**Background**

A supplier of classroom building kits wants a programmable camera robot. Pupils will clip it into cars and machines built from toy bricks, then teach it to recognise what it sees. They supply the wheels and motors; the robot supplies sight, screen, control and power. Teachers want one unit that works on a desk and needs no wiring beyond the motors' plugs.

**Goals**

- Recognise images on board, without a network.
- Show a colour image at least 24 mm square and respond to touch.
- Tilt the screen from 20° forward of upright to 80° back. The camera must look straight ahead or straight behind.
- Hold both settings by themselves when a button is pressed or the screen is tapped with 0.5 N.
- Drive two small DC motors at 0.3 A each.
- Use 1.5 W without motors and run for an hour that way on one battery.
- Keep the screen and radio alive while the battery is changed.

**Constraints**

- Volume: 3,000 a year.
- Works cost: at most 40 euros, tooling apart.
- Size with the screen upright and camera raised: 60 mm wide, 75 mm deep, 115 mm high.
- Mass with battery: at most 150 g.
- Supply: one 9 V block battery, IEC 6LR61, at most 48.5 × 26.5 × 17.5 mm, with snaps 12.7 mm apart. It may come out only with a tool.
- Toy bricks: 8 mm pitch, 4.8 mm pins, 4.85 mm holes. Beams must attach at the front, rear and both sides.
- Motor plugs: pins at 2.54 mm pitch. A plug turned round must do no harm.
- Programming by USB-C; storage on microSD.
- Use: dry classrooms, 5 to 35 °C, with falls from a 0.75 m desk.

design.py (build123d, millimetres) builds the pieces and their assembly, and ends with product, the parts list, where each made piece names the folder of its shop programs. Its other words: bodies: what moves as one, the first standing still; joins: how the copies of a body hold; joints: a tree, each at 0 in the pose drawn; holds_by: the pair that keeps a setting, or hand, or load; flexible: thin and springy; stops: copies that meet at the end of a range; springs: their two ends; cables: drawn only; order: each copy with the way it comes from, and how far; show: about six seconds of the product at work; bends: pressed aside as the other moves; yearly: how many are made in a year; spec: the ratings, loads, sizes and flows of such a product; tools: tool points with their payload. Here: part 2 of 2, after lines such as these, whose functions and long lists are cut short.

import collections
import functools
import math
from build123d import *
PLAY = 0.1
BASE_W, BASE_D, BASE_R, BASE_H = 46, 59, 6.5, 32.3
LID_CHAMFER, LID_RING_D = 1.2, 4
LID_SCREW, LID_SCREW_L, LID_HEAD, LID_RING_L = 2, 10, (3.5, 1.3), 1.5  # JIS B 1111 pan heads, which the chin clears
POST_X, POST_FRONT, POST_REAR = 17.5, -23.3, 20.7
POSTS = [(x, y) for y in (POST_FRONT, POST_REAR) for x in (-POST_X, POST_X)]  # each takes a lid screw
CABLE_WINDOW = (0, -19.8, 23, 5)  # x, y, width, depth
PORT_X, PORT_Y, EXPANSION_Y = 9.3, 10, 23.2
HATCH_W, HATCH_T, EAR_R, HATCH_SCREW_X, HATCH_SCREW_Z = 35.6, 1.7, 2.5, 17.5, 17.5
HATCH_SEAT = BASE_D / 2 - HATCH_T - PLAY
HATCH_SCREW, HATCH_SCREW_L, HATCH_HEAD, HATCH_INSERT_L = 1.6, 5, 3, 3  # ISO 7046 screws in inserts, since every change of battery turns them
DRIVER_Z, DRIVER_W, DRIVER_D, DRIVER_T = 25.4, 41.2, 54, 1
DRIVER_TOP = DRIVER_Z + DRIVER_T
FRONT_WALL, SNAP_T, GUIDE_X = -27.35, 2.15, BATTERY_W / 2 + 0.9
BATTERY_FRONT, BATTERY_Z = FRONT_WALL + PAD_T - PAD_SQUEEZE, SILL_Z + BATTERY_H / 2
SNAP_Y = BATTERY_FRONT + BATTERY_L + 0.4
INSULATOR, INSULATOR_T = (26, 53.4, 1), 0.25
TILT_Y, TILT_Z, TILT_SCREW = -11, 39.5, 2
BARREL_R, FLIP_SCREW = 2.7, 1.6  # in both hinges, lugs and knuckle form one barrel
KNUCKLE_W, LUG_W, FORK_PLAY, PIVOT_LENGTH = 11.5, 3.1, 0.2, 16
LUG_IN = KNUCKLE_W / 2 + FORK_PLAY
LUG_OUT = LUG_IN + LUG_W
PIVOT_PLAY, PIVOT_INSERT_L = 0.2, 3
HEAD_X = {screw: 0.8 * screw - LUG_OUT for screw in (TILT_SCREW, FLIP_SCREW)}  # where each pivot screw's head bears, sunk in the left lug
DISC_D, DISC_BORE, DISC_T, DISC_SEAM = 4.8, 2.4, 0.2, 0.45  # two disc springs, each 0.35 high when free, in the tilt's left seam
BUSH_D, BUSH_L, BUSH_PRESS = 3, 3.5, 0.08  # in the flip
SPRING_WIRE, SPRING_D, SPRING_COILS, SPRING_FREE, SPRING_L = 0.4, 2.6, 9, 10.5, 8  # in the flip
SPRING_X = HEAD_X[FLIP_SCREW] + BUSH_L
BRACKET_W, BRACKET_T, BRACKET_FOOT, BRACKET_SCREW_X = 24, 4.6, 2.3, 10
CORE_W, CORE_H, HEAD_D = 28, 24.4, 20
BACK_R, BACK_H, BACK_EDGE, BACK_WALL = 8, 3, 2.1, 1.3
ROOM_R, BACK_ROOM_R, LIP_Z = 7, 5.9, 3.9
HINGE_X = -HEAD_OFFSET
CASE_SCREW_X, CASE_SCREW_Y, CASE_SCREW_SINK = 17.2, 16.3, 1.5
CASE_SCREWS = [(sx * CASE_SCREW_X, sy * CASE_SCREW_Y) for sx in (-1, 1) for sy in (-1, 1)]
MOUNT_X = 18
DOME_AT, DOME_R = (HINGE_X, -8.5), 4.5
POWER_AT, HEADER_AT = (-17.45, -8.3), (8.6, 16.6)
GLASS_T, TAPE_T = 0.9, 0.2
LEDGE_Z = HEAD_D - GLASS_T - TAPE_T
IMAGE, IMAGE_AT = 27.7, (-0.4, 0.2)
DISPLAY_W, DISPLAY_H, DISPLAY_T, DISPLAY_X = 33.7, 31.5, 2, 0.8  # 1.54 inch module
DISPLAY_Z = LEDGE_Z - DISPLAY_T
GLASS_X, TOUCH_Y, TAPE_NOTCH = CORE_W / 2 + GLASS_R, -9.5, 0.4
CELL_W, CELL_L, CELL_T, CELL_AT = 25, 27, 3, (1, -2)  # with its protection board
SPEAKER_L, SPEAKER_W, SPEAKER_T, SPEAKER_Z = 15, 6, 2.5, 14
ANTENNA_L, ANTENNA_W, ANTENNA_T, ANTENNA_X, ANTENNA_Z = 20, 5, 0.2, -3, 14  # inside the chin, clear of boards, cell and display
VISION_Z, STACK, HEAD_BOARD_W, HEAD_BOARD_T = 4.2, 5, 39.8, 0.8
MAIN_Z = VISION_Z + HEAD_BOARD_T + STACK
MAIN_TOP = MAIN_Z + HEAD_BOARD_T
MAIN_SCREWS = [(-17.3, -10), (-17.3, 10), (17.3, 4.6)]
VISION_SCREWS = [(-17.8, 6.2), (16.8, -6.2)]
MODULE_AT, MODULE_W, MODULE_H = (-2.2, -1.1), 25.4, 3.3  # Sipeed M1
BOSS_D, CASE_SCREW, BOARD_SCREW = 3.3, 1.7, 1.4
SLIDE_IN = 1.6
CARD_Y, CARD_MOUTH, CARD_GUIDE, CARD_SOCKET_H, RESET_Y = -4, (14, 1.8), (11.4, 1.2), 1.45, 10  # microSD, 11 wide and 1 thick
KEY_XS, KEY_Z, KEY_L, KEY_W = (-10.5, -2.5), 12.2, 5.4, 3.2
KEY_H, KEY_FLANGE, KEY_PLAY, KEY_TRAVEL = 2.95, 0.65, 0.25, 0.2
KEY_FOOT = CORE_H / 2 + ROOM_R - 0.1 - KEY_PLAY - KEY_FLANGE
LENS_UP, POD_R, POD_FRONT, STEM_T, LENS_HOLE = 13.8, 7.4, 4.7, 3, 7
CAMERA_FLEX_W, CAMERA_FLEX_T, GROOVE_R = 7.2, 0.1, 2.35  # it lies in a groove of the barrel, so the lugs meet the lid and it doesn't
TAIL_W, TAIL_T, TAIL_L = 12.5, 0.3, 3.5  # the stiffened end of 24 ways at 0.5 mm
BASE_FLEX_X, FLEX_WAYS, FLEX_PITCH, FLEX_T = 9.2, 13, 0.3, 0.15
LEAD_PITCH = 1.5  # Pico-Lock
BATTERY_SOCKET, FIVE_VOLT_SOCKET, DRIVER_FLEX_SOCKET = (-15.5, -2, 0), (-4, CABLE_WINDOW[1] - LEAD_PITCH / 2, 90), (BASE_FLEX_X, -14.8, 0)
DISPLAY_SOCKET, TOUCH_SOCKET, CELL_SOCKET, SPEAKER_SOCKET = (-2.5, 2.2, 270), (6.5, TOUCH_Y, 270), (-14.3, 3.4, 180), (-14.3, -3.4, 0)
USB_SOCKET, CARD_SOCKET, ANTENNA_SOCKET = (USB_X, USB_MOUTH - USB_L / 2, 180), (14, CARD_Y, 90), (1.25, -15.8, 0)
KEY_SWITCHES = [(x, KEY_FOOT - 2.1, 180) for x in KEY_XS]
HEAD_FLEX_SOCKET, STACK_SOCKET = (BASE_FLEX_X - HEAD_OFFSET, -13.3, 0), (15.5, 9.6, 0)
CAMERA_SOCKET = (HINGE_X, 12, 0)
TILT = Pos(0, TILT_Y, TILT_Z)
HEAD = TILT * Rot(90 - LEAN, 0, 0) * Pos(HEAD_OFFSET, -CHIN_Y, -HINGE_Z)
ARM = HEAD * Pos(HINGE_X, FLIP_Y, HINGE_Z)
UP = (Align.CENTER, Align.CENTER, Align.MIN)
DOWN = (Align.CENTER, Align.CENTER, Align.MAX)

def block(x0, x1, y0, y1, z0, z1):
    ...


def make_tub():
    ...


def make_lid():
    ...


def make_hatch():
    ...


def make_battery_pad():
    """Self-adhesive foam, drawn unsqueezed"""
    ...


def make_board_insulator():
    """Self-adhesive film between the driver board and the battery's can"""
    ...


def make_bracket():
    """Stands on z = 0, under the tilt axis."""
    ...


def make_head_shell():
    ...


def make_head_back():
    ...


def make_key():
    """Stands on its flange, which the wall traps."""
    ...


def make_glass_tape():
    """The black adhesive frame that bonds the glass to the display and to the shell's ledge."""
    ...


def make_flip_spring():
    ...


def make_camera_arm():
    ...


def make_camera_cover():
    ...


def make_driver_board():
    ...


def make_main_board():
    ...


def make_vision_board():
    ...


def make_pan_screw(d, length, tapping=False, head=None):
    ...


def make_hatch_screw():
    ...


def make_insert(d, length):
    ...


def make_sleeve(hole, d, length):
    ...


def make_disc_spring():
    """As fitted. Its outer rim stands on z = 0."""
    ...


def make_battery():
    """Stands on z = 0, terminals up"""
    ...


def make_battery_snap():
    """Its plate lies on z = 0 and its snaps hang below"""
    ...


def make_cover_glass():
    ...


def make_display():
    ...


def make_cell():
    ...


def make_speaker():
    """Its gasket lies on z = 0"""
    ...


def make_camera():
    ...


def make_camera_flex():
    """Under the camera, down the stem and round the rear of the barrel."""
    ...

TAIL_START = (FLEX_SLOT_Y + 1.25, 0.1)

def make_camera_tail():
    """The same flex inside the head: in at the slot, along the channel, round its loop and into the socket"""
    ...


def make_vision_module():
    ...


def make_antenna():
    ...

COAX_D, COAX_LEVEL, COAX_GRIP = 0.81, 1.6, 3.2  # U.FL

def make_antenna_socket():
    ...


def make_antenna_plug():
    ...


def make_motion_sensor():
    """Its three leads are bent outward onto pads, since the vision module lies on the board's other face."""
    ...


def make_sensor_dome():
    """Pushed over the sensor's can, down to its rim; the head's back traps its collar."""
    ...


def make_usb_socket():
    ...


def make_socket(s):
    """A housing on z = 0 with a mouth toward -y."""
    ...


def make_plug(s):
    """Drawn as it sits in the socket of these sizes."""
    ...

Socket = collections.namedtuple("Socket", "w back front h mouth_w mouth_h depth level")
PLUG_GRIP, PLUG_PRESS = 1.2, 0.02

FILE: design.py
PICO_LOCK, SH_2, SH_3 = Socket(6.75, 2.8, 3.3, 2, 4.6, 1.4, 4.4, 1), Socket(4, 1.7, 2.55, 2.9, 3, 2, 3, 1.45), Socket(5, 1.7, 2.55, 2.9, 4, 2, 3, 1.45)
PICO_LOCK_3 = PICO_LOCK._replace(w=PICO_LOCK.w + LEAD_PITCH, mouth_w=PICO_LOCK.mouth_w + LEAD_PITCH)  # the 5 V lead's has a third, empty way, so that it can't be swapped with the battery's
FLEX_6, FLEX_24 = Socket(6.2, 1.2, 4.4, 2, 3.55, TAIL_T - PLUG_PRESS, 3, 0.5), Socket(15.2, 1.2, 4.4, 2, TAIL_W + 0.05, TAIL_T - PLUG_PRESS, 3, 0.5)
FLEX_13, MICRO_SD = Socket(5.4, 1.35, 1.9, 1, 4.25, FLEX_T - PLUG_PRESS, 2, 0.5), Socket(12, 5.7, 5.7, CARD_SOCKET_H, 11.2, 1, 10.8, CARD_SOCKET_H / 2)
PH_W, PH_L, PH_H, PH_PLUG = 4.5, 5.9, 6, 1.7  # JST PH, 2 mm pitch
PH_ROW = 0.55  # from the middle of the housing to its pins


FLEX_LEVEL = DRIVER_TOP + FLEX_13.level
BASE_FLEX_PATH = [(DRIVER_FLEX_SOCKET[1], FLEX_LEVEL), (-26.8, FLEX_LEVEL), (-26.8, FLEX_LEVEL + 3), (-21.6, FLEX_LEVEL + 3), (-21.6, 33.4), (-24.6, 36), (-22.6, 38.8), (-19, 39.6)]


def make_base_flex():
    """From its socket, through a fold under the lid and a bow above it, to the head's chin; with the head laid right back, the two still hold 10 of slack."""
    with BuildPart() as part:
        with BuildSketch(Plane.YZ):
            with BuildLine():
                FilletPolyline(*BASE_FLEX_PATH, radius=1.4)
                offset(amount=FLEX_T / 2, side=Side.BOTH)
            make_face()
        extrude(amount=(FLEX_WAYS + 1) * FLEX_PITCH / 2, both=True)
    return part.part


def make_power_socket():
    with BuildPart() as part:
        Box(PH_W, PH_L, PH_H, align=UP)
        add(block(-1.7, 1.7, -2.4, 2.4, 1.5, PH_H), mode=Mode.SUBTRACT)
    return part.part


def make_power_plug():
    with BuildPart() as part:
        add([block(-1.7, 1.7, -2.4 - PLUG_PRESS, 2.4 + PLUG_PRESS, 1.5, PH_H), block(-PH_W / 2, PH_W / 2, -PH_L / 2, PH_L / 2, PH_H, PH_H + PH_PLUG)])
        with Locations((-PH_ROW, 0, PH_H + PH_PLUG)):
            with GridLocations(1, 2, 1, 2):
                Box(1.8, 1.4, 0.6, align=DOWN, mode=Mode.SUBTRACT)
    return part.part


def make_pin_socket(ways, rows, pitch, h):
    with BuildPart() as part:
        Box(ways * pitch, rows * pitch, h, align=UP)
        with Locations((0, 0, h)):
            with GridLocations(pitch, pitch, ways, rows):
                Box(0.4 * pitch, 0.4 * pitch, h - 0.6, align=DOWN, mode=Mode.SUBTRACT)
    return part.part


def make_stack_socket():
    with BuildPart() as part:
        Box(7.1, 3.6, 2.2, align=UP)
        add(block(-2.9, 2.9, -1.1, 1.1, 0.8, 2.2), mode=Mode.SUBTRACT)
    return part.part


def make_stack_plug():
    with BuildPart() as part:
        Box(7.2, 3.8, STACK - 2.2, align=UP)
        Box(5.8, 2.2, STACK - 0.8, align=UP)
    return part.part


def make_key_switch():
    with BuildPart() as part:
        Box(3.5, 2.9, 1.35, align=UP)
        add(block(-0.9, 0.9, -1.45, -0.6 + KEY_TRAVEL, 0.2, 1.2), mode=Mode.SUBTRACT)
    return part.part


def make_switch_plunger():
    with BuildPart() as part:
        add(block(-0.85, 0.85, -2.1, -0.6, 0.25, 1.15))
    return part.part


# ---------------------------------------------------------------- places

DRIVER = Pos(0, 0, DRIVER_Z)
MAIN, VISION = HEAD * Pos(0, 0, MAIN_Z), HEAD * Pos(0, 0, VISION_Z)
BATTERY = Pos(0, BATTERY_FRONT, BATTERY_Z) * Rot(-90, 0, 0)
SPEAKER = HEAD * Pos(0.13 - CORE_W / 2 - ROOM_R, 0, SPEAKER_Z) * Rot(0, 90, 0) * Rot(0, 0, 90)
ANTENNA = HEAD * Pos(ANTENNA_X, 0.1 - CORE_H / 2 - ROOM_R, ANTENNA_Z) * Rot(-90, 0, 0)
FROM_LEFT, FROM_RIGHT = Rot(0, -90, 0), Rot(0, 90, 0)
FROM_BEHIND = Rot(0, 180, 0)


def above(plate, x, y, turn=0):
    return plate * Pos(x, y, DRIVER_T if plate is DRIVER else HEAD_BOARD_T) * Rot(0, 0, turn)


def below(plate, x, y, turn=0):
    return plate * Pos(x, y, 0) * Rot(0, 0, turn) * FROM_BEHIND


def spot(place, *at):
    return [round(v, 3) for v in (place * Pos(*at)).position]


def way(place, *along):
    return [round(v, 5) for v in (Location((0, 0, 0), place.orientation) * Pos(*Vector(*along).normalized())).position]


def via(body, place, at, along):
    return [body, spot(place, *at), way(place, *along)]


def plug_end(body, place, sizes, x, leaving):
    """Where a wire meets the back of a plug."""
    return via(body, place, (x, -sizes.front - PLUG_GRIP, sizes.level), (0, -1 if leaving else 1, 0))


def flex_end(body, place, sizes, x, leaving):
    return via(body, place, (x, -sizes.front, sizes.level), (0, -1 if leaving else 1, 0))


WORLD = Location()


def battery_lead(side, colour):
    """125 long, in an S beside the battery, which comes right out of the hatch with its snap on."""
    x, z = BATTERY_SOCKET[0] + side * LEAD_PITCH / 2, BATTERY_Z + 2.2 + side * 0.7
    loop = [(-11, 10, -1, 0), (-14.4, 13.4, 0, 1), (-11, 16.8, 1, 0), (9.6, 16.8, 1, 0), (13, 20.2, 0, 1), (9.6, 23.6, -1, 0)]
    return {"d": 1.1, "finish": colour + " plastic", "through": [
        via("base", WORLD, (-12 + side * 0.25, SNAP_Y + 1.1, z), (-1, -0.1, 0)),
        via("base", WORLD, (-14.1, SNAP_Y - 2.6, z), (0, -1, 0)),
        via("base", WORLD, (-14.1, POST_REAR - 4, z), (0, -1, 0)),
        via("base", WORLD, (-15.4 + side * 0.3, 4, z - 4), (-0.2, -1, -0.4)),
        *[via("base", WORLD, (x - 2.5, y, level), (0, dy, dz)) for y, level, dy, dz in loop],
        via("base", WORLD, (x, -11, DRIVER_TOP + PICO_LOCK.level - 6.8), (0, -1, 0)),
        via("base", WORLD, (x, -14.4, DRIVER_TOP + PICO_LOCK.level - 3.4), (0, 0, 1)),
        via("base", WORLD, (x, -11, DRIVER_TOP + PICO_LOCK.level), (0, 1, 0)),
        plug_end("base", above(DRIVER, *BATTERY_SOCKET), PICO_LOCK, side * LEAD_PITCH / 2, False)]}


def five_volt_lead(side, colour):
    z = VISION_Z - PH_H - PH_PLUG
    return {"d": 1.2, "finish": colour + " plastic", "through": [
        via("head", HEAD, (POWER_AT[0] + PH_ROW, POWER_AT[1] - side, z), (0, 0, -1)),
        via("head", HEAD, (POWER_AT[0] + 0.3 + side * 0.7, POWER_AT[1] - side - 3.8, z - 3.7 + side * 0.3), (0.05, -1, 0)),
        via("base", WORLD, (-16.3 + side * 0.65, -9.6, 39.6), (0, -1, -0.75)),
        via("base", WORLD, (-13.2, -16.8 + side * 0.6, 37.7 + side * 0.3), (0.9, -0.6, 0)),
        via("base", WORLD, (-3, -18.9, 37.7 + side * 0.65), (1, -0.05, -0.15)),
        via("base", WORLD, (5.3, CABLE_WINDOW[1] + side * 0.7, BASE_H), (0, 0, -1)),
        plug_end("base", above(DRIVER, *FIVE_VOLT_SOCKET), PICO_LOCK_3, (side + 1) * LEAD_PITCH / 2, False)]}


def base_flex_end(k):
    """The last stretch of the base flex follows the head, and is drawn as its 13 ways side by side"""
    across = FLEX_PITCH * (k - FLEX_WAYS // 2)
    return {"d": FLEX_PITCH, "finish": "#d2a01e plastic", "through": [
        via("base", WORLD, (BASE_FLEX_X + across, *BASE_FLEX_PATH[-1]), (0, 1, 0.3)),
        via("head", HEAD, (HEAD_FLEX_SOCKET[0] + across, -19.6, BACK_H + 2.6), (0, 1, 0.3)),
        via("head", HEAD, (HEAD_FLEX_SOCKET[0] + across, -17.6, BACK_H + 4.6), (0, 0.4, 1)),
        flex_end("head", below(MAIN, *HEAD_FLEX_SOCKET), FLEX_13, -across, False)]}


def cell_lead(k, colour):
    """Laid along the crown, so that it is long enough to be plugged with the board lifted out."""
    end, z = CELL_AT[1] + CELL_L / 2, DISPLAY_Z - CELL_T / 2
    return {"d": 0.6, "finish": colour + " plastic", "through": [
        via("head", HEAD, (2 + k, end, z), (0, 1, 0)),
        via("head", HEAD, (-1, end + 3 + 0.8 * k, z), (-1, 0, 0)),
        via("head", HEAD, (CELL_SOCKET[0] + 3.5, end + 3 + 0.8 * k, z), (-1, 0, 0)),
        via("head", HEAD, (CELL_SOCKET[0] - k, end - 0.5, z - 1), (0, -1, -0.6)),
        plug_end("head", above(MAIN, *CELL_SOCKET), SH_3, k, False)]}


def speaker_lead(side, colour):
    """Laid in a loop beside the cell, for the same reason."""
    x, low, high = SPEAKER_SOCKET[0] + side * 0.5, MAIN_TOP + SH_2.level, SPEAKER_Z + 2
    return {"d": 0.6, "finish": colour + " plastic", "through": [
        via("head", SPEAKER, (5 + side * 0.5, high - SPEAKER_Z, SPEAKER_T), (0, 0, 1)),
        via("head", HEAD, (x, 1, high), (0, -1, 0)),
        via("head", HEAD, (x, -10.5, high), (0, -1, 0)),
        via("head", HEAD, (x, -12.4, (low + high) / 2), (0, 0, -1)),
        via("head", HEAD, (x, -10.5, low), (0, 1, 0)),
        plug_end("head", above(MAIN, *SPEAKER_SOCKET), SH_2, side * 0.5, False)]}


def screen_flex(x, z, socket, sizes):
    """Down past the cell, along under it and back into its socket; it pays out as the board is lifted."""
    y, run, turn = socket[1], DISPLAY_Z - CELL_T - 0.4, socket[0] - sizes.front - 1.5
    r = (run - MAIN_TOP - sizes.level) / 2
    return {"d": FLEX_T, "finish": "#b8741a plastic", "through": [
        via("head", HEAD, (x, y, z), (0, 0, -1)),
        via("head", HEAD, (x, y, run + r), (0, 0, -1)),
        via("head", HEAD, (x - r, y, run), (-1, 0, 0)),
        via("head", HEAD, (turn, y, run), (-1, 0, 0)),
        via("head", HEAD, (turn - r, y, run - r), (0, 0, -1)),
        via("head", HEAD, (turn, y, run - 2 * r), (1, 0, 0)),
        flex_end("head", above(MAIN, *socket), sizes, 0, False)]}


def antenna_lead():
    """Round the main board's lower edge to the feed point."""
    feed_y = 0.1 - CORE_H / 2 - ROOM_R + ANTENNA_T + COAX_D / 2
    return {"d": COAX_D, "finish": "grey plastic", "through": [
        via("head", below(MAIN, *ANTENNA_SOCKET), (COAX_GRIP, 0, COAX_LEVEL), (1, 0, 0)),
        via("head", HEAD, (ANTENNA_X - 8, -17.3, MAIN_Z - COAX_LEVEL + 0.3), (-1, -0.5, 0.4)),
        via("head", HEAD, (ANTENNA_X - 9.4, feed_y + 0.2, MAIN_TOP + 0.4), (0, 0, 1)),
        via("head", ANTENNA, (-6.4, 0, ANTENNA_T), (1, 0, -0.15))]}


if __name__ == "__main__":
    key, board_screw = make_key(), make_pan_screw(BOARD_SCREW, 3.5, True)
    lid_screw, bracket_screw, case_screw, hatch_screw = make_pan_screw(LID_SCREW, LID_SCREW_L, head=LID_HEAD), make_pan_screw(2, 7, True), make_pan_screw(CASE_SCREW, 8, True), make_hatch_screw()
    post_insert, head_insert, lid_ring = make_insert(LID_SCREW, 4), make_insert(TILT_SCREW, PIVOT_INSERT_L), make_sleeve(LID_SCREW + 0.2, LID_RING_D, LID_RING_L)
    small_insert, hatch_insert, pad = make_insert(FLIP_SCREW, PIVOT_INSERT_L), make_insert(HATCH_SCREW, HATCH_INSERT_L), make_battery_pad()
    flex_13, flex_24, port, switch, plunger = make_socket(FLEX_13), make_socket(FLEX_24), make_pin_socket(5, 1, 2.54, 3.7), make_key_switch(), make_switch_plunger()
    assembly = Compound(children=[
        Location() * make_tub(),  # Tub-1
        Location() * make_lid(),  # Lid-1
        Location() * make_hatch(),  # Hatch-1
        Pos(0, FRONT_WALL, BATTERY_Z) * Rot(-90, 0, 0) * pad,  # Battery pad-1
        Pos(0, HATCH_SEAT, BATTERY_Z) * Rot(90, 0, 0) * pad,  # Battery pad-2
        Pos(0, TILT_Y, BASE_H) * make_bracket(),  # Bracket-1
        DRIVER * make_driver_board(),  # Driver board-1
        DRIVER * Pos(0, 0, -INSULATOR_T) * make_board_insulator(),  # Board insulator-1
        *[Pos(*at, DRIVER_Z) * post_insert for at in POSTS],  # Post insert
        *[Pos(*at, BASE_H - LID_RING_L) * lid_ring for at in POSTS],  # Lid ring
        *[Pos(*at, BASE_H) * lid_screw for at in POSTS],  # Lid screw
        *[Pos(x, TILT_Y, BASE_H + BRACKET_FOOT) * bracket_screw for x in (-BRACKET_SCREW_X, BRACKET_SCREW_X)],  # Bracket screw
        *[Pos(x, HATCH_SEAT + HATCH_T, HATCH_SCREW_Z) * Rot(-90, 0, 0) * hatch_screw for x in (-HATCH_SCREW_X, HATCH_SCREW_X)],  # Hatch screw
        *[Pos(x, HATCH_SEAT, HATCH_SCREW_Z) * Rot(-90, 0, 0) * hatch_insert for x in (-HATCH_SCREW_X, HATCH_SCREW_X)],  # Hatch insert
        BATTERY * make_battery(),  # Battery-1
        BATTERY * Pos(0, 0, SNAP_Y - BATTERY_FRONT) * make_battery_snap(),  # Battery snap-1
        above(DRIVER, *BATTERY_SOCKET) * make_socket(PICO_LOCK),  # Lead socket-1
        above(DRIVER, *BATTERY_SOCKET) * make_plug(PICO_LOCK),  # Lead plug-1
        above(DRIVER, *FIVE_VOLT_SOCKET) * make_socket(PICO_LOCK_3),  # Outlet socket-1
        above(DRIVER, *FIVE_VOLT_SOCKET) * make_plug(PICO_LOCK_3),  # Outlet plug-1
        *[above(DRIVER, x, PORT_Y, 90) * port for x in (-PORT_X, PORT_X)],  # Motor socket
        above(DRIVER, 0, EXPANSION_Y) * make_pin_socket(5, 2, 2.54, 3.7),  # Expansion socket-1
        above(DRIVER, *DRIVER_FLEX_SOCKET) * flex_13,  # Base flex socket-1
        Pos(BASE_FLEX_X, 0, 0) * make_base_flex(),  # Base flex-1
        HEAD * make_head_shell(),  # Head shell-1
        HEAD * make_head_back(),  # Head back-1
        HEAD * Pos(0, 0, LEDGE_Z + TAPE_T) * make_cover_glass(),  # Cover glass-1
        HEAD * Pos(0, 0, LEDGE_Z) * make_glass_tape(),  # Glass tape-1
        HEAD * Pos(DISPLAY_X, IMAGE_AT[1], DISPLAY_Z) * make_display(),  # Display-1
        HEAD * Pos(*CELL_AT, DISPLAY_Z - CELL_T) * make_cell(),  # Cell-1
        SPEAKER * make_speaker(),  # Speaker-1
        ANTENNA * make_antenna(),  # Antenna-1
        *[HEAD * Pos(x, KEY_FOOT, KEY_Z) * Rot(-90, 0, 0) * key for x in KEY_XS],  # Key
        MAIN * make_main_board(),  # Main board-1
        above(MAIN, *USB_SOCKET) * make_usb_socket(),  # USB socket-1
        below(MAIN, *CARD_SOCKET) * make_socket(MICRO_SD),  # Card socket-1
        *[above(MAIN, *at) * switch for at in KEY_SWITCHES],  # Key switch
        *[above(MAIN, *at) * plunger for at in KEY_SWITCHES],  # Switch plunger
        above(MAIN, *DISPLAY_SOCKET) * flex_24,  # Flex socket-1
        above(MAIN, *TOUCH_SOCKET) * make_socket(FLEX_6),  # Touch socket-1
        above(MAIN, *CELL_SOCKET) * make_socket(SH_3),  # Cell socket-1
        above(MAIN, *CELL_SOCKET) * make_plug(SH_3),  # Cell plug-1
        above(MAIN, *SPEAKER_SOCKET) * make_socket(SH_2),  # Speaker socket-1
        above(MAIN, *SPEAKER_SOCKET) * make_plug(SH_2),  # Speaker plug-1
        below(MAIN, *HEAD_FLEX_SOCKET) * flex_13,  # Base flex socket-2
        below(MAIN, *STACK_SOCKET) * make_stack_socket(),  # Stack socket-1
        below(MAIN, *ANTENNA_SOCKET) * make_antenna_socket(),  # Antenna socket-1
        below(MAIN, *ANTENNA_SOCKET) * make_antenna_plug(),  # Antenna plug-1
        *[below(MAIN, *at) * board_screw for at in MAIN_SCREWS],  # Board screw
        VISION * make_vision_board(),  # Vision board-1
        above(VISION, *STACK_SOCKET) * make_stack_plug(),  # Stack plug-1
        above(VISION, *MODULE_AT) * make_vision_module(),  # Vision module-1
        below(VISION, *CAMERA_SOCKET) * flex_24,  # Flex socket-2
        HEAD * Pos(HINGE_X, 0, 0) * make_camera_tail(),  # Camera tail-1
        below(VISION, *POWER_AT) * make_power_socket(),  # Power socket-1
        below(VISION, *POWER_AT) * make_power_plug(),  # Power plug-1
        below(VISION, *HEADER_AT) * make_pin_socket(6, 1, 2, 4),  # Programming socket-1
        below(VISION, *DOME_AT) * make_motion_sensor(),  # Motion sensor-1
        below(VISION, *DOME_AT) * make_sensor_dome(),  # Sensor dome-1
        *[above(VISION, *at) * board_screw for at in VISION_SCREWS],  # Board screw
        *[HEAD * Pos(*at, CASE_SCREW_SINK) * FROM_BEHIND * case_screw for at in CASE_SCREWS],  # Case screw
        *[HEAD * Pos(x, 0, 0) * FROM_BEHIND * head_insert for x in (-MOUNT_X, MOUNT_X)],  # Head insert
        TILT * Pos(LUG_OUT, 0, 0) * FROM_RIGHT * head_insert,  # Head insert-3
        TILT * Pos(HEAD_X[TILT_SCREW], 0, 0) * FROM_LEFT * make_pan_screw(TILT_SCREW, PIVOT_LENGTH, head=LID_HEAD),  # Tilt screw-1
        TILT * Pos(-LUG_IN, 0, 0) * FROM_RIGHT * make_disc_spring(),  # Tilt spring-1
        TILT * Pos(DISC_SEAM - LUG_IN, 0, 0) * FROM_LEFT * make_disc_spring(),  # Tilt spring-2
        ARM * Pos(LUG_OUT, 0, 0) * FROM_RIGHT * small_insert,  # Flip insert-1
        ARM * Pos(HEAD_X[FLIP_SCREW], 0, 0) * FROM_LEFT * make_pan_screw(FLIP_SCREW, PIVOT_LENGTH),  # Flip screw-1
        ARM * Pos(HEAD_X[FLIP_SCREW], 0, 0) * FROM_RIGHT * make_sleeve(FLIP_SCREW + PLAY, BUSH_D, BUSH_L),  # Flip bush-1
        ARM * Pos(SPRING_X, 0, 0) * FROM_RIGHT * make_flip_spring(),  # Flip spring-1
        ARM * make_camera_arm(),  # Camera arm-1
        ARM * make_camera_cover(),  # Camera cover-1
        ARM * make_camera(),  # Camera-1
        ARM * make_camera_flex(),  # Camera flex-1
    ])


def copies(name, *numbers):
    return [f"{name}-{n}" for n in numbers]


def put(names, origin=None, travel=12):
    return {"put": names if isinstance(names, list) else [names], **({"from": origin, "travel": travel} if origin else {})}


def put_along(name, *moves):
    """moves: a way and a distance for each, from its place outward."""
    return {"put": [name], "path": [[distance * v for v in heading] for heading, distance in moves]}


def soldered(plate, *names):
    return [[name, plate, "solder"] for name in names]


def moulded(folder, material, finish="black plastic"):
    return {"folder": folder, "material": material, "finish": finish}


def unit(name, finish, material, grams):
    return {"bought": name, "finish": finish, "material": material, "grams": grams}


TOP, BOTTOM, RIGHT, LEFT, REAR, FRONT = [0, 0, 1], [0, 0, -1], [1, 0, 0], [-1, 0, 0], [0, 1, 0], [0, -1, 0]
FACE, BACK, CROWN, CHIN = way(HEAD, 0, 0, 1), way(HEAD, 0, 0, -1), way(HEAD, 0, 1, 0), way(HEAD, 0, -1, 0)
ON_DRIVER = ["Lead socket-1", "Outlet socket-1", "Motor socket-1", "Motor socket-2", "Expansion socket-1", "Base flex socket-1"]
ON_MAIN_FRONT = ["USB socket-1", "Flex socket-1", "Touch socket-1", "Cell socket-1", "Speaker socket-1"]
ON_MAIN_REAR = ["Card socket-1", "Base flex socket-2", "Stack socket-1", "Antenna socket-1"]
ON_VISION_FRONT = ["Stack plug-1", "Vision module-1"]
ON_VISION_REAR = ["Flex socket-2", "Power socket-1", "Programming socket-1", "Motion sensor-1"]
CAMERA_UNIT = "camera module OV2640, 2 megapixels, on a 24-way flex"
SWITCH_UNIT = "side-push tactile switch EVQP7L, 1.6 N, 12 V 50 mA"
TILT_RANGE, FLIP_RANGE = [-31, 95], [-53, 180]

product = {
    "name": "Programmable AI camera robot",
    "yearly": 3000,
    "pieces": {
        "Tub": moulded("tub", "ABS"),
        "Lid": moulded("lid", "ABS"),
        "Hatch": moulded("hatch", "ABS"),
        "Bracket": moulded("bracket", "ABS"),
        "Head shell": moulded("head_shell", "PC-ABS"),
        "Head back": moulded("head_back", "PC-ABS"),
        "Key": moulded("key", "ABS"),
        "Camera arm": moulded("camera_arm", "PC-ABS"),
        "Camera cover": moulded("camera_cover", "PC-ABS"),
        "Glass tape": {"folder": "glass_tape", "material": "PET", "finish": "#050505 plastic"},
        "Battery pad": {"folder": "battery_pad", "material": "foam", "finish": "black rubber"},
        "Board insulator": {"folder": "board_insulator", "material": "PET", "finish": "black plastic"},
        "Flip spring": {"folder": "flip_spring", "material": "spring steel", "finish": "spring steel"},
        # The boards' black is their solder mask
        "Driver board": {"folder": "driver_board", "material": "FR4", "finish": "black plastic"},
        "Main board": {"folder": "main_board", "material": "FR4", "finish": "black plastic"},
        "Vision board": {"folder": "vision_board", "material": "FR4", "finish": "black plastic"},
        "Post insert": {"bought": "INSERT M2x4"},
        "Head insert": {"bought": "INSERT M2x3"},
        "Flip insert": {"bought": "INSERT M1.6x3"},
        "Hatch insert": {"bought": "INSERT M1.6x3"},
        "Lid ring": unit("knurled brass bush 4 x 2.2 x 1.5, heat-set", "brass", "brass C360", 0.1),
        "Lid screw": {**unit("pan head screw JIS B 1111 M2 x 10, cross recess", "blackened steel", "steel", 0.3),
                      "threads": [{"male": True, "d": LID_SCREW, "pitch": 0.4, "from": [0, 0, 0], "to": [0, 0, -LID_SCREW_L]}]},
        "Tilt screw": {**unit("pan head screw JIS B 1111 M2 x 16, cross recess, with nylon locking patch", "blackened steel", "steel", 0.4),
                       "threads": [{"male": True, "d": TILT_SCREW, "pitch": 0.4, "from": [0, 0, 0], "to": [0, 0, -PIVOT_LENGTH]}]},
        "Tilt spring": unit("disc spring 4.8 x 2.4 x 0.2, 0.35 high when free, 68 N when flat", "blackened steel", "spring steel", 0.02),
        # The flip screw too is bought with a nylon locking patch, which its name can't say
        "Flip screw": {"bought": "ISO7045 M1.6x16", "finish": "blackened steel"},
        "Bracket screw": {"bought": "TAPPING 2x7", "finish": "blackened steel"},
        "Case screw": {"bought": "TAPPING 1.7x8", "finish": "blackened steel"},
        "Board screw": {"bought": "TAPPING 1.4x3.5"},

        "Hatch screw": {**unit("countersunk screw ISO 7046 M1.6 x 5, cross recess", "blackened steel", "steel", 0.1),
                        "threads": [{"male": True, "d": HATCH_SCREW, "pitch": 0.35, "from": [0, 0, -1], "to": [0, 0, -HATCH_SCREW_L]}]},
        "Flip bush": unit("nylon spacer 3 x 1.7 x 3.5", "black plastic", "PA6", 0.02),
        "Battery": unit("alkaline battery 9 V 6LR61, 550 mAh", "#2a3f7a paint", "steel", 45),
        "Battery snap": unit("snap connector for a 9 V battery, with leads", "black plastic", "PVC", 1.5),
        "Cover glass": unit("capacitive touch panel 39.4 x 35.8 x 0.9, with its FT6236 controller on a 6-way tail, 3.3 V", "clear", "glass", 3),
        "Display": unit("display module 1.54 inch, 240 x 240, ST7789, 3.3 V 0.15 W", "white plastic", "glass", 4),
        "Cell": unit("lithium pouch cell 302525, 3.7 V 150 mAh, with protection and thermistor", "aluminium", "aluminium", 4),
        "Speaker": unit("speaker 15 x 6 x 2.5, 8 ohm 0.5 W, with adhesive gasket", "black plastic", "ABS", 0.8),
        "Camera": unit(CAMERA_UNIT, "#1c1c20 plastic", "PC", 0.5),
        "Camera flex": {**unit(CAMERA_UNIT, "#b8741a plastic", "PET", 0.1), "flexible": True},
        "Camera tail": {**unit("inner stretch of the camera module's flex, with its stiffened end", "#b8741a plastic", "PET", 0.05), "flexible": True},
        "Base flex": {**unit("polyimide flex jumper, 13 ways at 0.3 mm, contacts on one side, 45 long", "#d2a01e plastic", "PET", 0.1), "flexible": True},
        "Vision module": unit("AI module Sipeed M1: K210 with its flash, clock and converters, 5 V 1 W at full speed", "nickel", "FR4", 3),
        "Antenna": unit("self-adhesive flex antenna 2.4 GHz, 20 x 5, with its coaxial lead", "black plastic", "PET", 0.1),
        "Antenna plug": unit("U.FL plug of the antenna's lead", "brass", "phosphor bronze", 0.04),
        "Antenna socket": unit("U.FL receptacle", "brass", "phosphor bronze", 0.02),
        "Motion sensor": unit("infrared motion sensor AS312, 3.3 V", "nickel", "steel", 0.6),
        "Sensor dome": unit("Fresnel lens cap 9 mm for a motion sensor", "#2b2b30 plastic", "HDPE", 0.2),
        "Key switch": unit(SWITCH_UNIT, "nickel", "PA6", 0.04),
        "Switch plunger": unit(SWITCH_UNIT, "black plastic", "PA6", 0.01),
        "USB socket": unit("USB Type-C receptacle USB4110, 5 V 3 A", "nickel", "stainless steel 304", 0.7),
        "Card socket": unit("microSD socket Molex 104031", "nickel", "stainless steel 304", 0.4),
        "Flex socket": unit("flex connector FH12, 24 ways at 0.5 mm", "#d8d0b8 plastic", "PA6", 0.3),
        "Touch socket": unit("flex connector FH12, 6 ways at 0.5 mm", "#d8d0b8 plastic", "PA6", 0.1),
        "Base flex socket": unit("flex connector FH26, 13 ways at 0.3 mm", "#d8d0b8 plastic", "PA6", 0.05),
        "Lead socket": unit("Pico-Lock header, 2 ways, 3.5 A", "black plastic", "PA6", 0.1),
        "Lead plug": unit("Pico-Lock plug, 2 ways, keyed and latching, 3.5 A", "black plastic", "PA6", 0.05),
        "Outlet socket": unit("Pico-Lock header, 3 ways, 3 A", "black plastic", "PA6", 0.12),
        "Outlet plug": unit("Pico-Lock plug, 3 ways, keyed and latching, 3 A", "black plastic", "PA6", 0.06),
        "Cell socket": unit("JST SH header, 3 ways, 1 A", "#e8e2d0 plastic", "PA6", 0.08),
        "Cell plug": unit("JST SH plug, 3 ways, keyed, 1 A", "white plastic", "PA6", 0.04),
        "Speaker socket": unit("JST SH header, 2 ways, 1 A", "#e8e2d0 plastic", "PA6", 0.06),
        "Speaker plug": unit("JST SH plug, 2 ways, keyed, 1 A", "white plastic", "PA6", 0.03),
        "Power socket": unit("JST PH header, 2 ways, 2 A", "white plastic", "PA6", 0.15),
        "Power plug": unit("JST PH plug, 2 ways, keyed, 2 A", "white plastic", "PA6", 0.1),
        "Motor socket": unit("low pin socket, 1 x 5 at 2.54 mm, 3 A", "black plastic", "PA6", 0.3),
        "Expansion socket": unit("low pin socket, 2 x 5 at 2.54 mm, 3 A", "black plastic", "PA6", 0.6),
        "Programming socket": unit("pin socket, 1 x 6 at 2 mm", "black plastic", "PA6", 0.2),
        "Stack socket": unit("board-to-board receptacle DF12, 20 ways, 5 mm", "#d8d0b8 plastic", "PA6", 0.08),
        "Stack plug": unit("board-to-board header DF12, 20 ways, 5 mm", "#d8d0b8 plastic", "PA6", 0.08),
    },
    "bodies": {
        "base": ["Tub-1"],
        "head": ["Head shell-1", "Head back-1", "Cover glass-1", "Glass tape-1", "Display-1", "Cell-1", "Speaker-1", "Main board-1", "Vision board-1",
                 *ON_MAIN_FRONT, *ON_MAIN_REAR, *ON_VISION_FRONT, *ON_VISION_REAR, "Cell plug-1", "Speaker plug-1", "Power plug-1", "Antenna-1", "Antenna plug-1", "Sensor dome-1", "Camera tail-1",
                 *copies("Key switch", 1, 2), *copies("Board screw", 1, 2, 3, 4, 5), *copies("Case screw", 1, 2, 3, 4), *copies("Head insert", 1, 2, 3),
                 "Tilt screw-1", *copies("Tilt spring", 1, 2), "Flip insert-1", "Flip screw-1", "Flip bush-1"],
        "camera arm": ["Camera arm-1", "Camera cover-1", "Camera-1", "Camera flex-1", "Flip spring-1"],
        # Each key only lies on its switch's plunger, with KEY_PLAY free under the wall, so that no tolerance holds the switch down
        "power key": ["Key-1", "Switch plunger-1"],
        "user key": ["Key-2", "Switch plunger-2"],
    },
    "joins": [
        # The inserts and rings are heat-set: they are drawn at the size of their holes, and their knurls, 0.4 larger, melt in
        *[[name, "Tub-1", "press"] for name in [*copies("Post insert", 1, 2, 3, 4), *copies("Hatch insert", 1, 2)]],
        *[[name, "Head back-1", "press"] for name in [*copies("Head insert", 1, 2, 3), "Flip insert-1"]],
        *[[name, "Lid-1", "press"] for name in copies("Lid ring", 1, 2, 3, 4)],
        ["Flip bush-1", "Head back-1", "press"],
        *soldered("Driver board-1", *ON_DRIVER),
        *soldered("Main board-1", *ON_MAIN_FRONT, *ON_MAIN_REAR, *copies("Key switch", 1, 2)),
        *soldered("Vision board-1", *ON_VISION_FRONT, *ON_VISION_REAR),
        # Plugs hold by their contact springs and locks, the flexes by their sockets' flaps, the snap by its sprung studs
        *[[f"{kind} plug-{n}", f"{kind} socket-{n}", "press"] for kind, n in (("Lead", 1), ("Outlet", 1), ("Cell", 1), ("Speaker", 1), ("Power", 1), ("Antenna", 1))],
        ["Base flex-1", "Base flex socket-1", "press"], ["Camera tail-1", "Flex socket-2", "press"],
        ["Battery snap-1", "Battery-1", "press"],
        ["Sensor dome-1", "Motion sensor-1", "press"],
        ["Camera cover-1", "Camera arm-1", "glue"],
        # These are stuck by double-sided tape, the cell by a tape with a pull tab, so that it can be changed
        ["Cover glass-1", "Glass tape-1", "glue"], ["Display-1", "Glass tape-1", "glue"], ["Glass tape-1", "Head shell-1", "glue"],
        ["Cell-1", "Display-1", "glue"], ["Speaker-1", "Head shell-1", "glue"], ["Camera flex-1", "Camera cover-1", "glue"],
        ["Antenna-1", "Head shell-1", "glue"], ["Battery pad-1", "Tub-1", "glue"], ["Battery pad-2", "Hatch-1", "glue"], ["Board insulator-1", "Driver board-1", "glue"],
    ],
    # Tilt: the pivot screw's head and thread both sit in the head's lugs, so use can't undo it. It backs the left lug, where two disc springs, bore to bore, press the knuckle's end on the right lug.
    # Flip: a coil spring lies inside the knuckle, between the bush in the left lug and the floor of the bore; the pivot screw backs the bush, so no lug has to bend.
    # Its 7 N hold 6 N mm; the arm's weight and its flex ask less than 1, and a finger on the pod turns the arm before it tilts the head.
    "joints": [
        {"name": "tilt", "type": "hinge", "on": "base", "moves": "head", "at": spot(TILT, 0, 0, 0), "axis": LEFT, "range": TILT_RANGE, "holds_by": ["Tilt spring-2", "Bracket-1"]},
        {"name": "flip", "type": "hinge", "on": "head", "moves": "camera arm", "at": spot(ARM, 0, 0, 0), "axis": LEFT, "range": FLIP_RANGE, "holds_by": ["Head back-1", "Camera arm-1"]},
        *[{"name": name, "type": "slide", "on": "head", "moves": name, "at": spot(HEAD, x, KEY_FOOT, KEY_Z), "axis": CHIN, "range": [0, KEY_TRAVEL]} for name, x in zip(("power key", "user key"), KEY_XS)],
    ],
    "stops": [
        {"joint": "tilt", "at": TILT_RANGE[0], "between": ["Head shell-1", "Lid-1"]},
        {"joint": "tilt", "at": TILT_RANGE[1], "between": ["Head back-1", "Lid-1"]},
        {"joint": "flip", "at": FLIP_RANGE[0], "between": ["Camera arm-1", "Head shell-1"]},
        {"joint": "flip", "at": FLIP_RANGE[1], "between": ["Camera arm-1", "Head back-1"]},
    ],
    "springs": [{"copy": "Flip spring-1", "from": ["head", spot(ARM, SPRING_X, 0, 0)], "to": ["camera arm", spot(ARM, SPRING_X + SPRING_L, 0, 0)]}],
    "bends": [["Base flex-1", "Head shell-1"], ["Base flex-1", "Head back-1"]],
    "tools": [{"on": "Camera-1", "at": spot(ARM, 0, LENS_UP, POD_FRONT), "payload_kg": 0}],
    # 9 V, 1.5 A at most: block battery, snap lead to the driver board, 2 A fuse and a transistor against a reversed battery; then the two bridges of the DRV8847 and the step-down converter.
    # With the head off, converter and bridges are off too, and the battery gives 10 uA.
    # Motor outputs: two channels of 0.4 A at the sockets under the lid's slots; pull-downs put the bridges to sleep when the flex is out. No motors are sold with it.
    # A plug that is turned round in any of the lid's sockets meets the same supplies.
    # 5 V, 0.25 A with the vision module slowed by its software, 0.8 A in peaks: step-down converter, red and black lead to the vision board, stack connector to the main board; or USB, behind its TVS array. It feeds the 3.3 V converter, the amplifier and the vision module.
    # The vision module's own rails feed camera (24-way flex), microphones and infrared sensor.
    # 3.7 V, 150 mAh: pouch cell, three-wire lead to the main board; charged from USB only, at 0.1 A unless its thermistor forbids. Without base or USB it carries the main board alone.
    # 3.3 V, 0.2 A, 0.5 A in peaks, from a 2 A step-down converter: controller, display (24-way flex), touch panel (6-way tail), card and motion sensor.
    # The power key or USB starts it, and it holds itself on through resets and uploads; a long press or the controller stops it.
    # Speaker: amplifier on the main board, two-wire lead. Radio: coaxial lead to the antenna. Bridge inputs, I2C and the converter's enable: 13-way flex.
    "cables": [
        battery_lead(-1, "red"), battery_lead(1, "black"),
        five_volt_lead(1, "red"), five_volt_lead(-1, "black"),
        *[base_flex_end(k) for k in range(FLEX_WAYS)],
        cell_lead(-1, "red"), cell_lead(0, "yellow"), cell_lead(1, "black"),
        speaker_lead(1, "red"), speaker_lead(-1, "black"),
        screen_flex(CELL_AT[0] + CELL_W / 2 + 1.3, DISPLAY_Z, DISPLAY_SOCKET, FLEX_24),
        screen_flex(GLASS_X - TAPE_NOTCH / 2, LEDGE_Z + TAPE_T, TOUCH_SOCKET, FLEX_6),
        antenna_lead(),
        {"d": CAMERA_FLEX_T, "finish": "#b8741a plastic", "through": [
            via("camera arm", ARM, (0, -GROOVE_R - CAMERA_FLEX_T / 2, 0), (0, 0, 1)),
            via("head", HEAD, (HINGE_X, *TAIL_START), (0, -0.35, 1))]},
    ],
    "order": [
        put("Tub-1"),
        put(copies("Post insert", 1, 2, 3, 4), TOP),
        put(copies("Hatch insert", 1, 2), REAR),
        put("Battery pad-1", REAR, 60),
        {"group": "driver", "steps": [
            put("Driver board-1"), put(ON_DRIVER, TOP), put("Board insulator-1", BOTTOM), put("Lead plug-1", FRONT, 5), put("Outlet plug-1", RIGHT, 5), put("Base flex-1", FRONT, 4)]},
        put("@driver", TOP),
        {"group": "lid", "steps": [put("Lid-1"), put(copies("Lid ring", 1, 2, 3, 4), TOP), put("Bracket-1", TOP), put(copies("Bracket screw", 1, 2), TOP)]},
        put("@lid", TOP),  # the flex and the 5 V lead come up through its window
        put(copies("Lid screw", 1, 2, 3, 4), TOP),
        {"group": "camera", "steps": [put("Camera cover-1"), put(["Camera-1", "Camera flex-1"], FACE)]},
        {"group": "arm", "steps": [put("Camera arm-1"), put("@camera", BACK)]},
        # The camera's tail comes through the slot with the arm, and is latched with the vision board held beside the back
        {"group": "vision", "steps": [
            put("Vision board-1"), put(ON_VISION_FRONT, FACE), put(ON_VISION_REAR, BACK), put("Sensor dome-1", BACK), put_along("Camera tail-1", (CHIN, TAIL_L), (BACK, 10))]},
        {"group": "back", "steps": [
            put("Head back-1"), put(copies("Head insert", 1, 2), BACK), put(["Head insert-3", "Flip insert-1"], RIGHT, 20),
            put("@arm", CROWN), put("Flip spring-1", LEFT, 30), put("Flip bush-1", LEFT, 20), put("Flip screw-1", LEFT, 30),  # turned in only until its head seats
            put("@vision", FACE, 18), put(copies("Board screw", 4, 5), FACE)]},
        {"group": "screen", "steps": [put("Cover glass-1"), put("Glass tape-1", BACK), put("Display-1", BACK)]},
        # The plugs of cell and speaker hang on their leads; they and the screen's two flexes go in with the board held beside the shell
        {"group": "main", "steps": [
            put("Main board-1"), put(ON_MAIN_FRONT, FACE), put(ON_MAIN_REAR, BACK), *[put([f"Key switch-{n}", f"Switch plunger-{n}"], FACE) for n in (1, 2)],
            put("Cell plug-1", CROWN, 5), put("Speaker plug-1", CHIN, 5)]},
        {"group": "front", "steps": [
            put("Head shell-1"), put(copies("Key", 1, 2), CHIN, 4), put("Speaker-1", BACK, 16), put_along("Antenna-1", (CROWN, 2), (BACK, 16)), put("@screen", FACE), put("Cell-1", BACK, 16),
            put_along("@main", (CHIN, SLIDE_IN), (BACK, 14)), put(copies("Board screw", 1, 2, 3), BACK), put("Antenna plug-1", BACK)]},
        # The front lies face down beside the lid's window; the base flex is latched in its open back, and then the head is closed
        {"group": "head", "steps": [put("@front"), put("@back", BACK, 25), put(copies("Case screw", 1, 2, 3, 4), BACK)]},
        put("@head", TOP),
        *[put(spring, way(WORLD, 0, 1, 2), 8) for spring in copies("Tilt spring", 1, 2)],  # pushed down the seam into their cradle
        put("Tilt screw-1", LEFT, 30),  # turned in only until the head holds its friction torque; the locking patch keeps that setting
        put("Power plug-1", BACK),
        # The snap has hung on its lead since the driver board went in, and is pressed on outside the hatch's opening
        {"group": "battery", "steps": [put("Battery-1"), put("Battery snap-1", REAR)]},
        put("@battery", REAR, 60),
        {"group": "hatch", "steps": [put("Hatch-1"), put("Battery pad-2", FRONT)]},
        put("@hatch", REAR),
        put(copies("Hatch screw", 1, 2), REAR),
    ],
    "show": [
        {"move": {"power key": KEY_TRAVEL}, "seconds": 0.2},
        {"move": {"power key": 0}, "light": True, "seconds": 0.3},
        {"move": {"tilt": 50, "flip": -35}, "seconds": 1.2},
        {"move": {"tilt": -15, "flip": 15}, "seconds": 1.2},
        {"move": {"tilt": 5, "flip": 165}, "seconds": 1.4},
        {"move": {"tilt": 0, "flip": 0}, "seconds": 1.3},
        {"move": {"user key": KEY_TRAVEL}, "seconds": 0.2},
        {"move": {"user key": 0}, "seconds": 0.2},
    ],
    "spec": {"grams": 120, "volts": 9, "watts": 1.5},
}
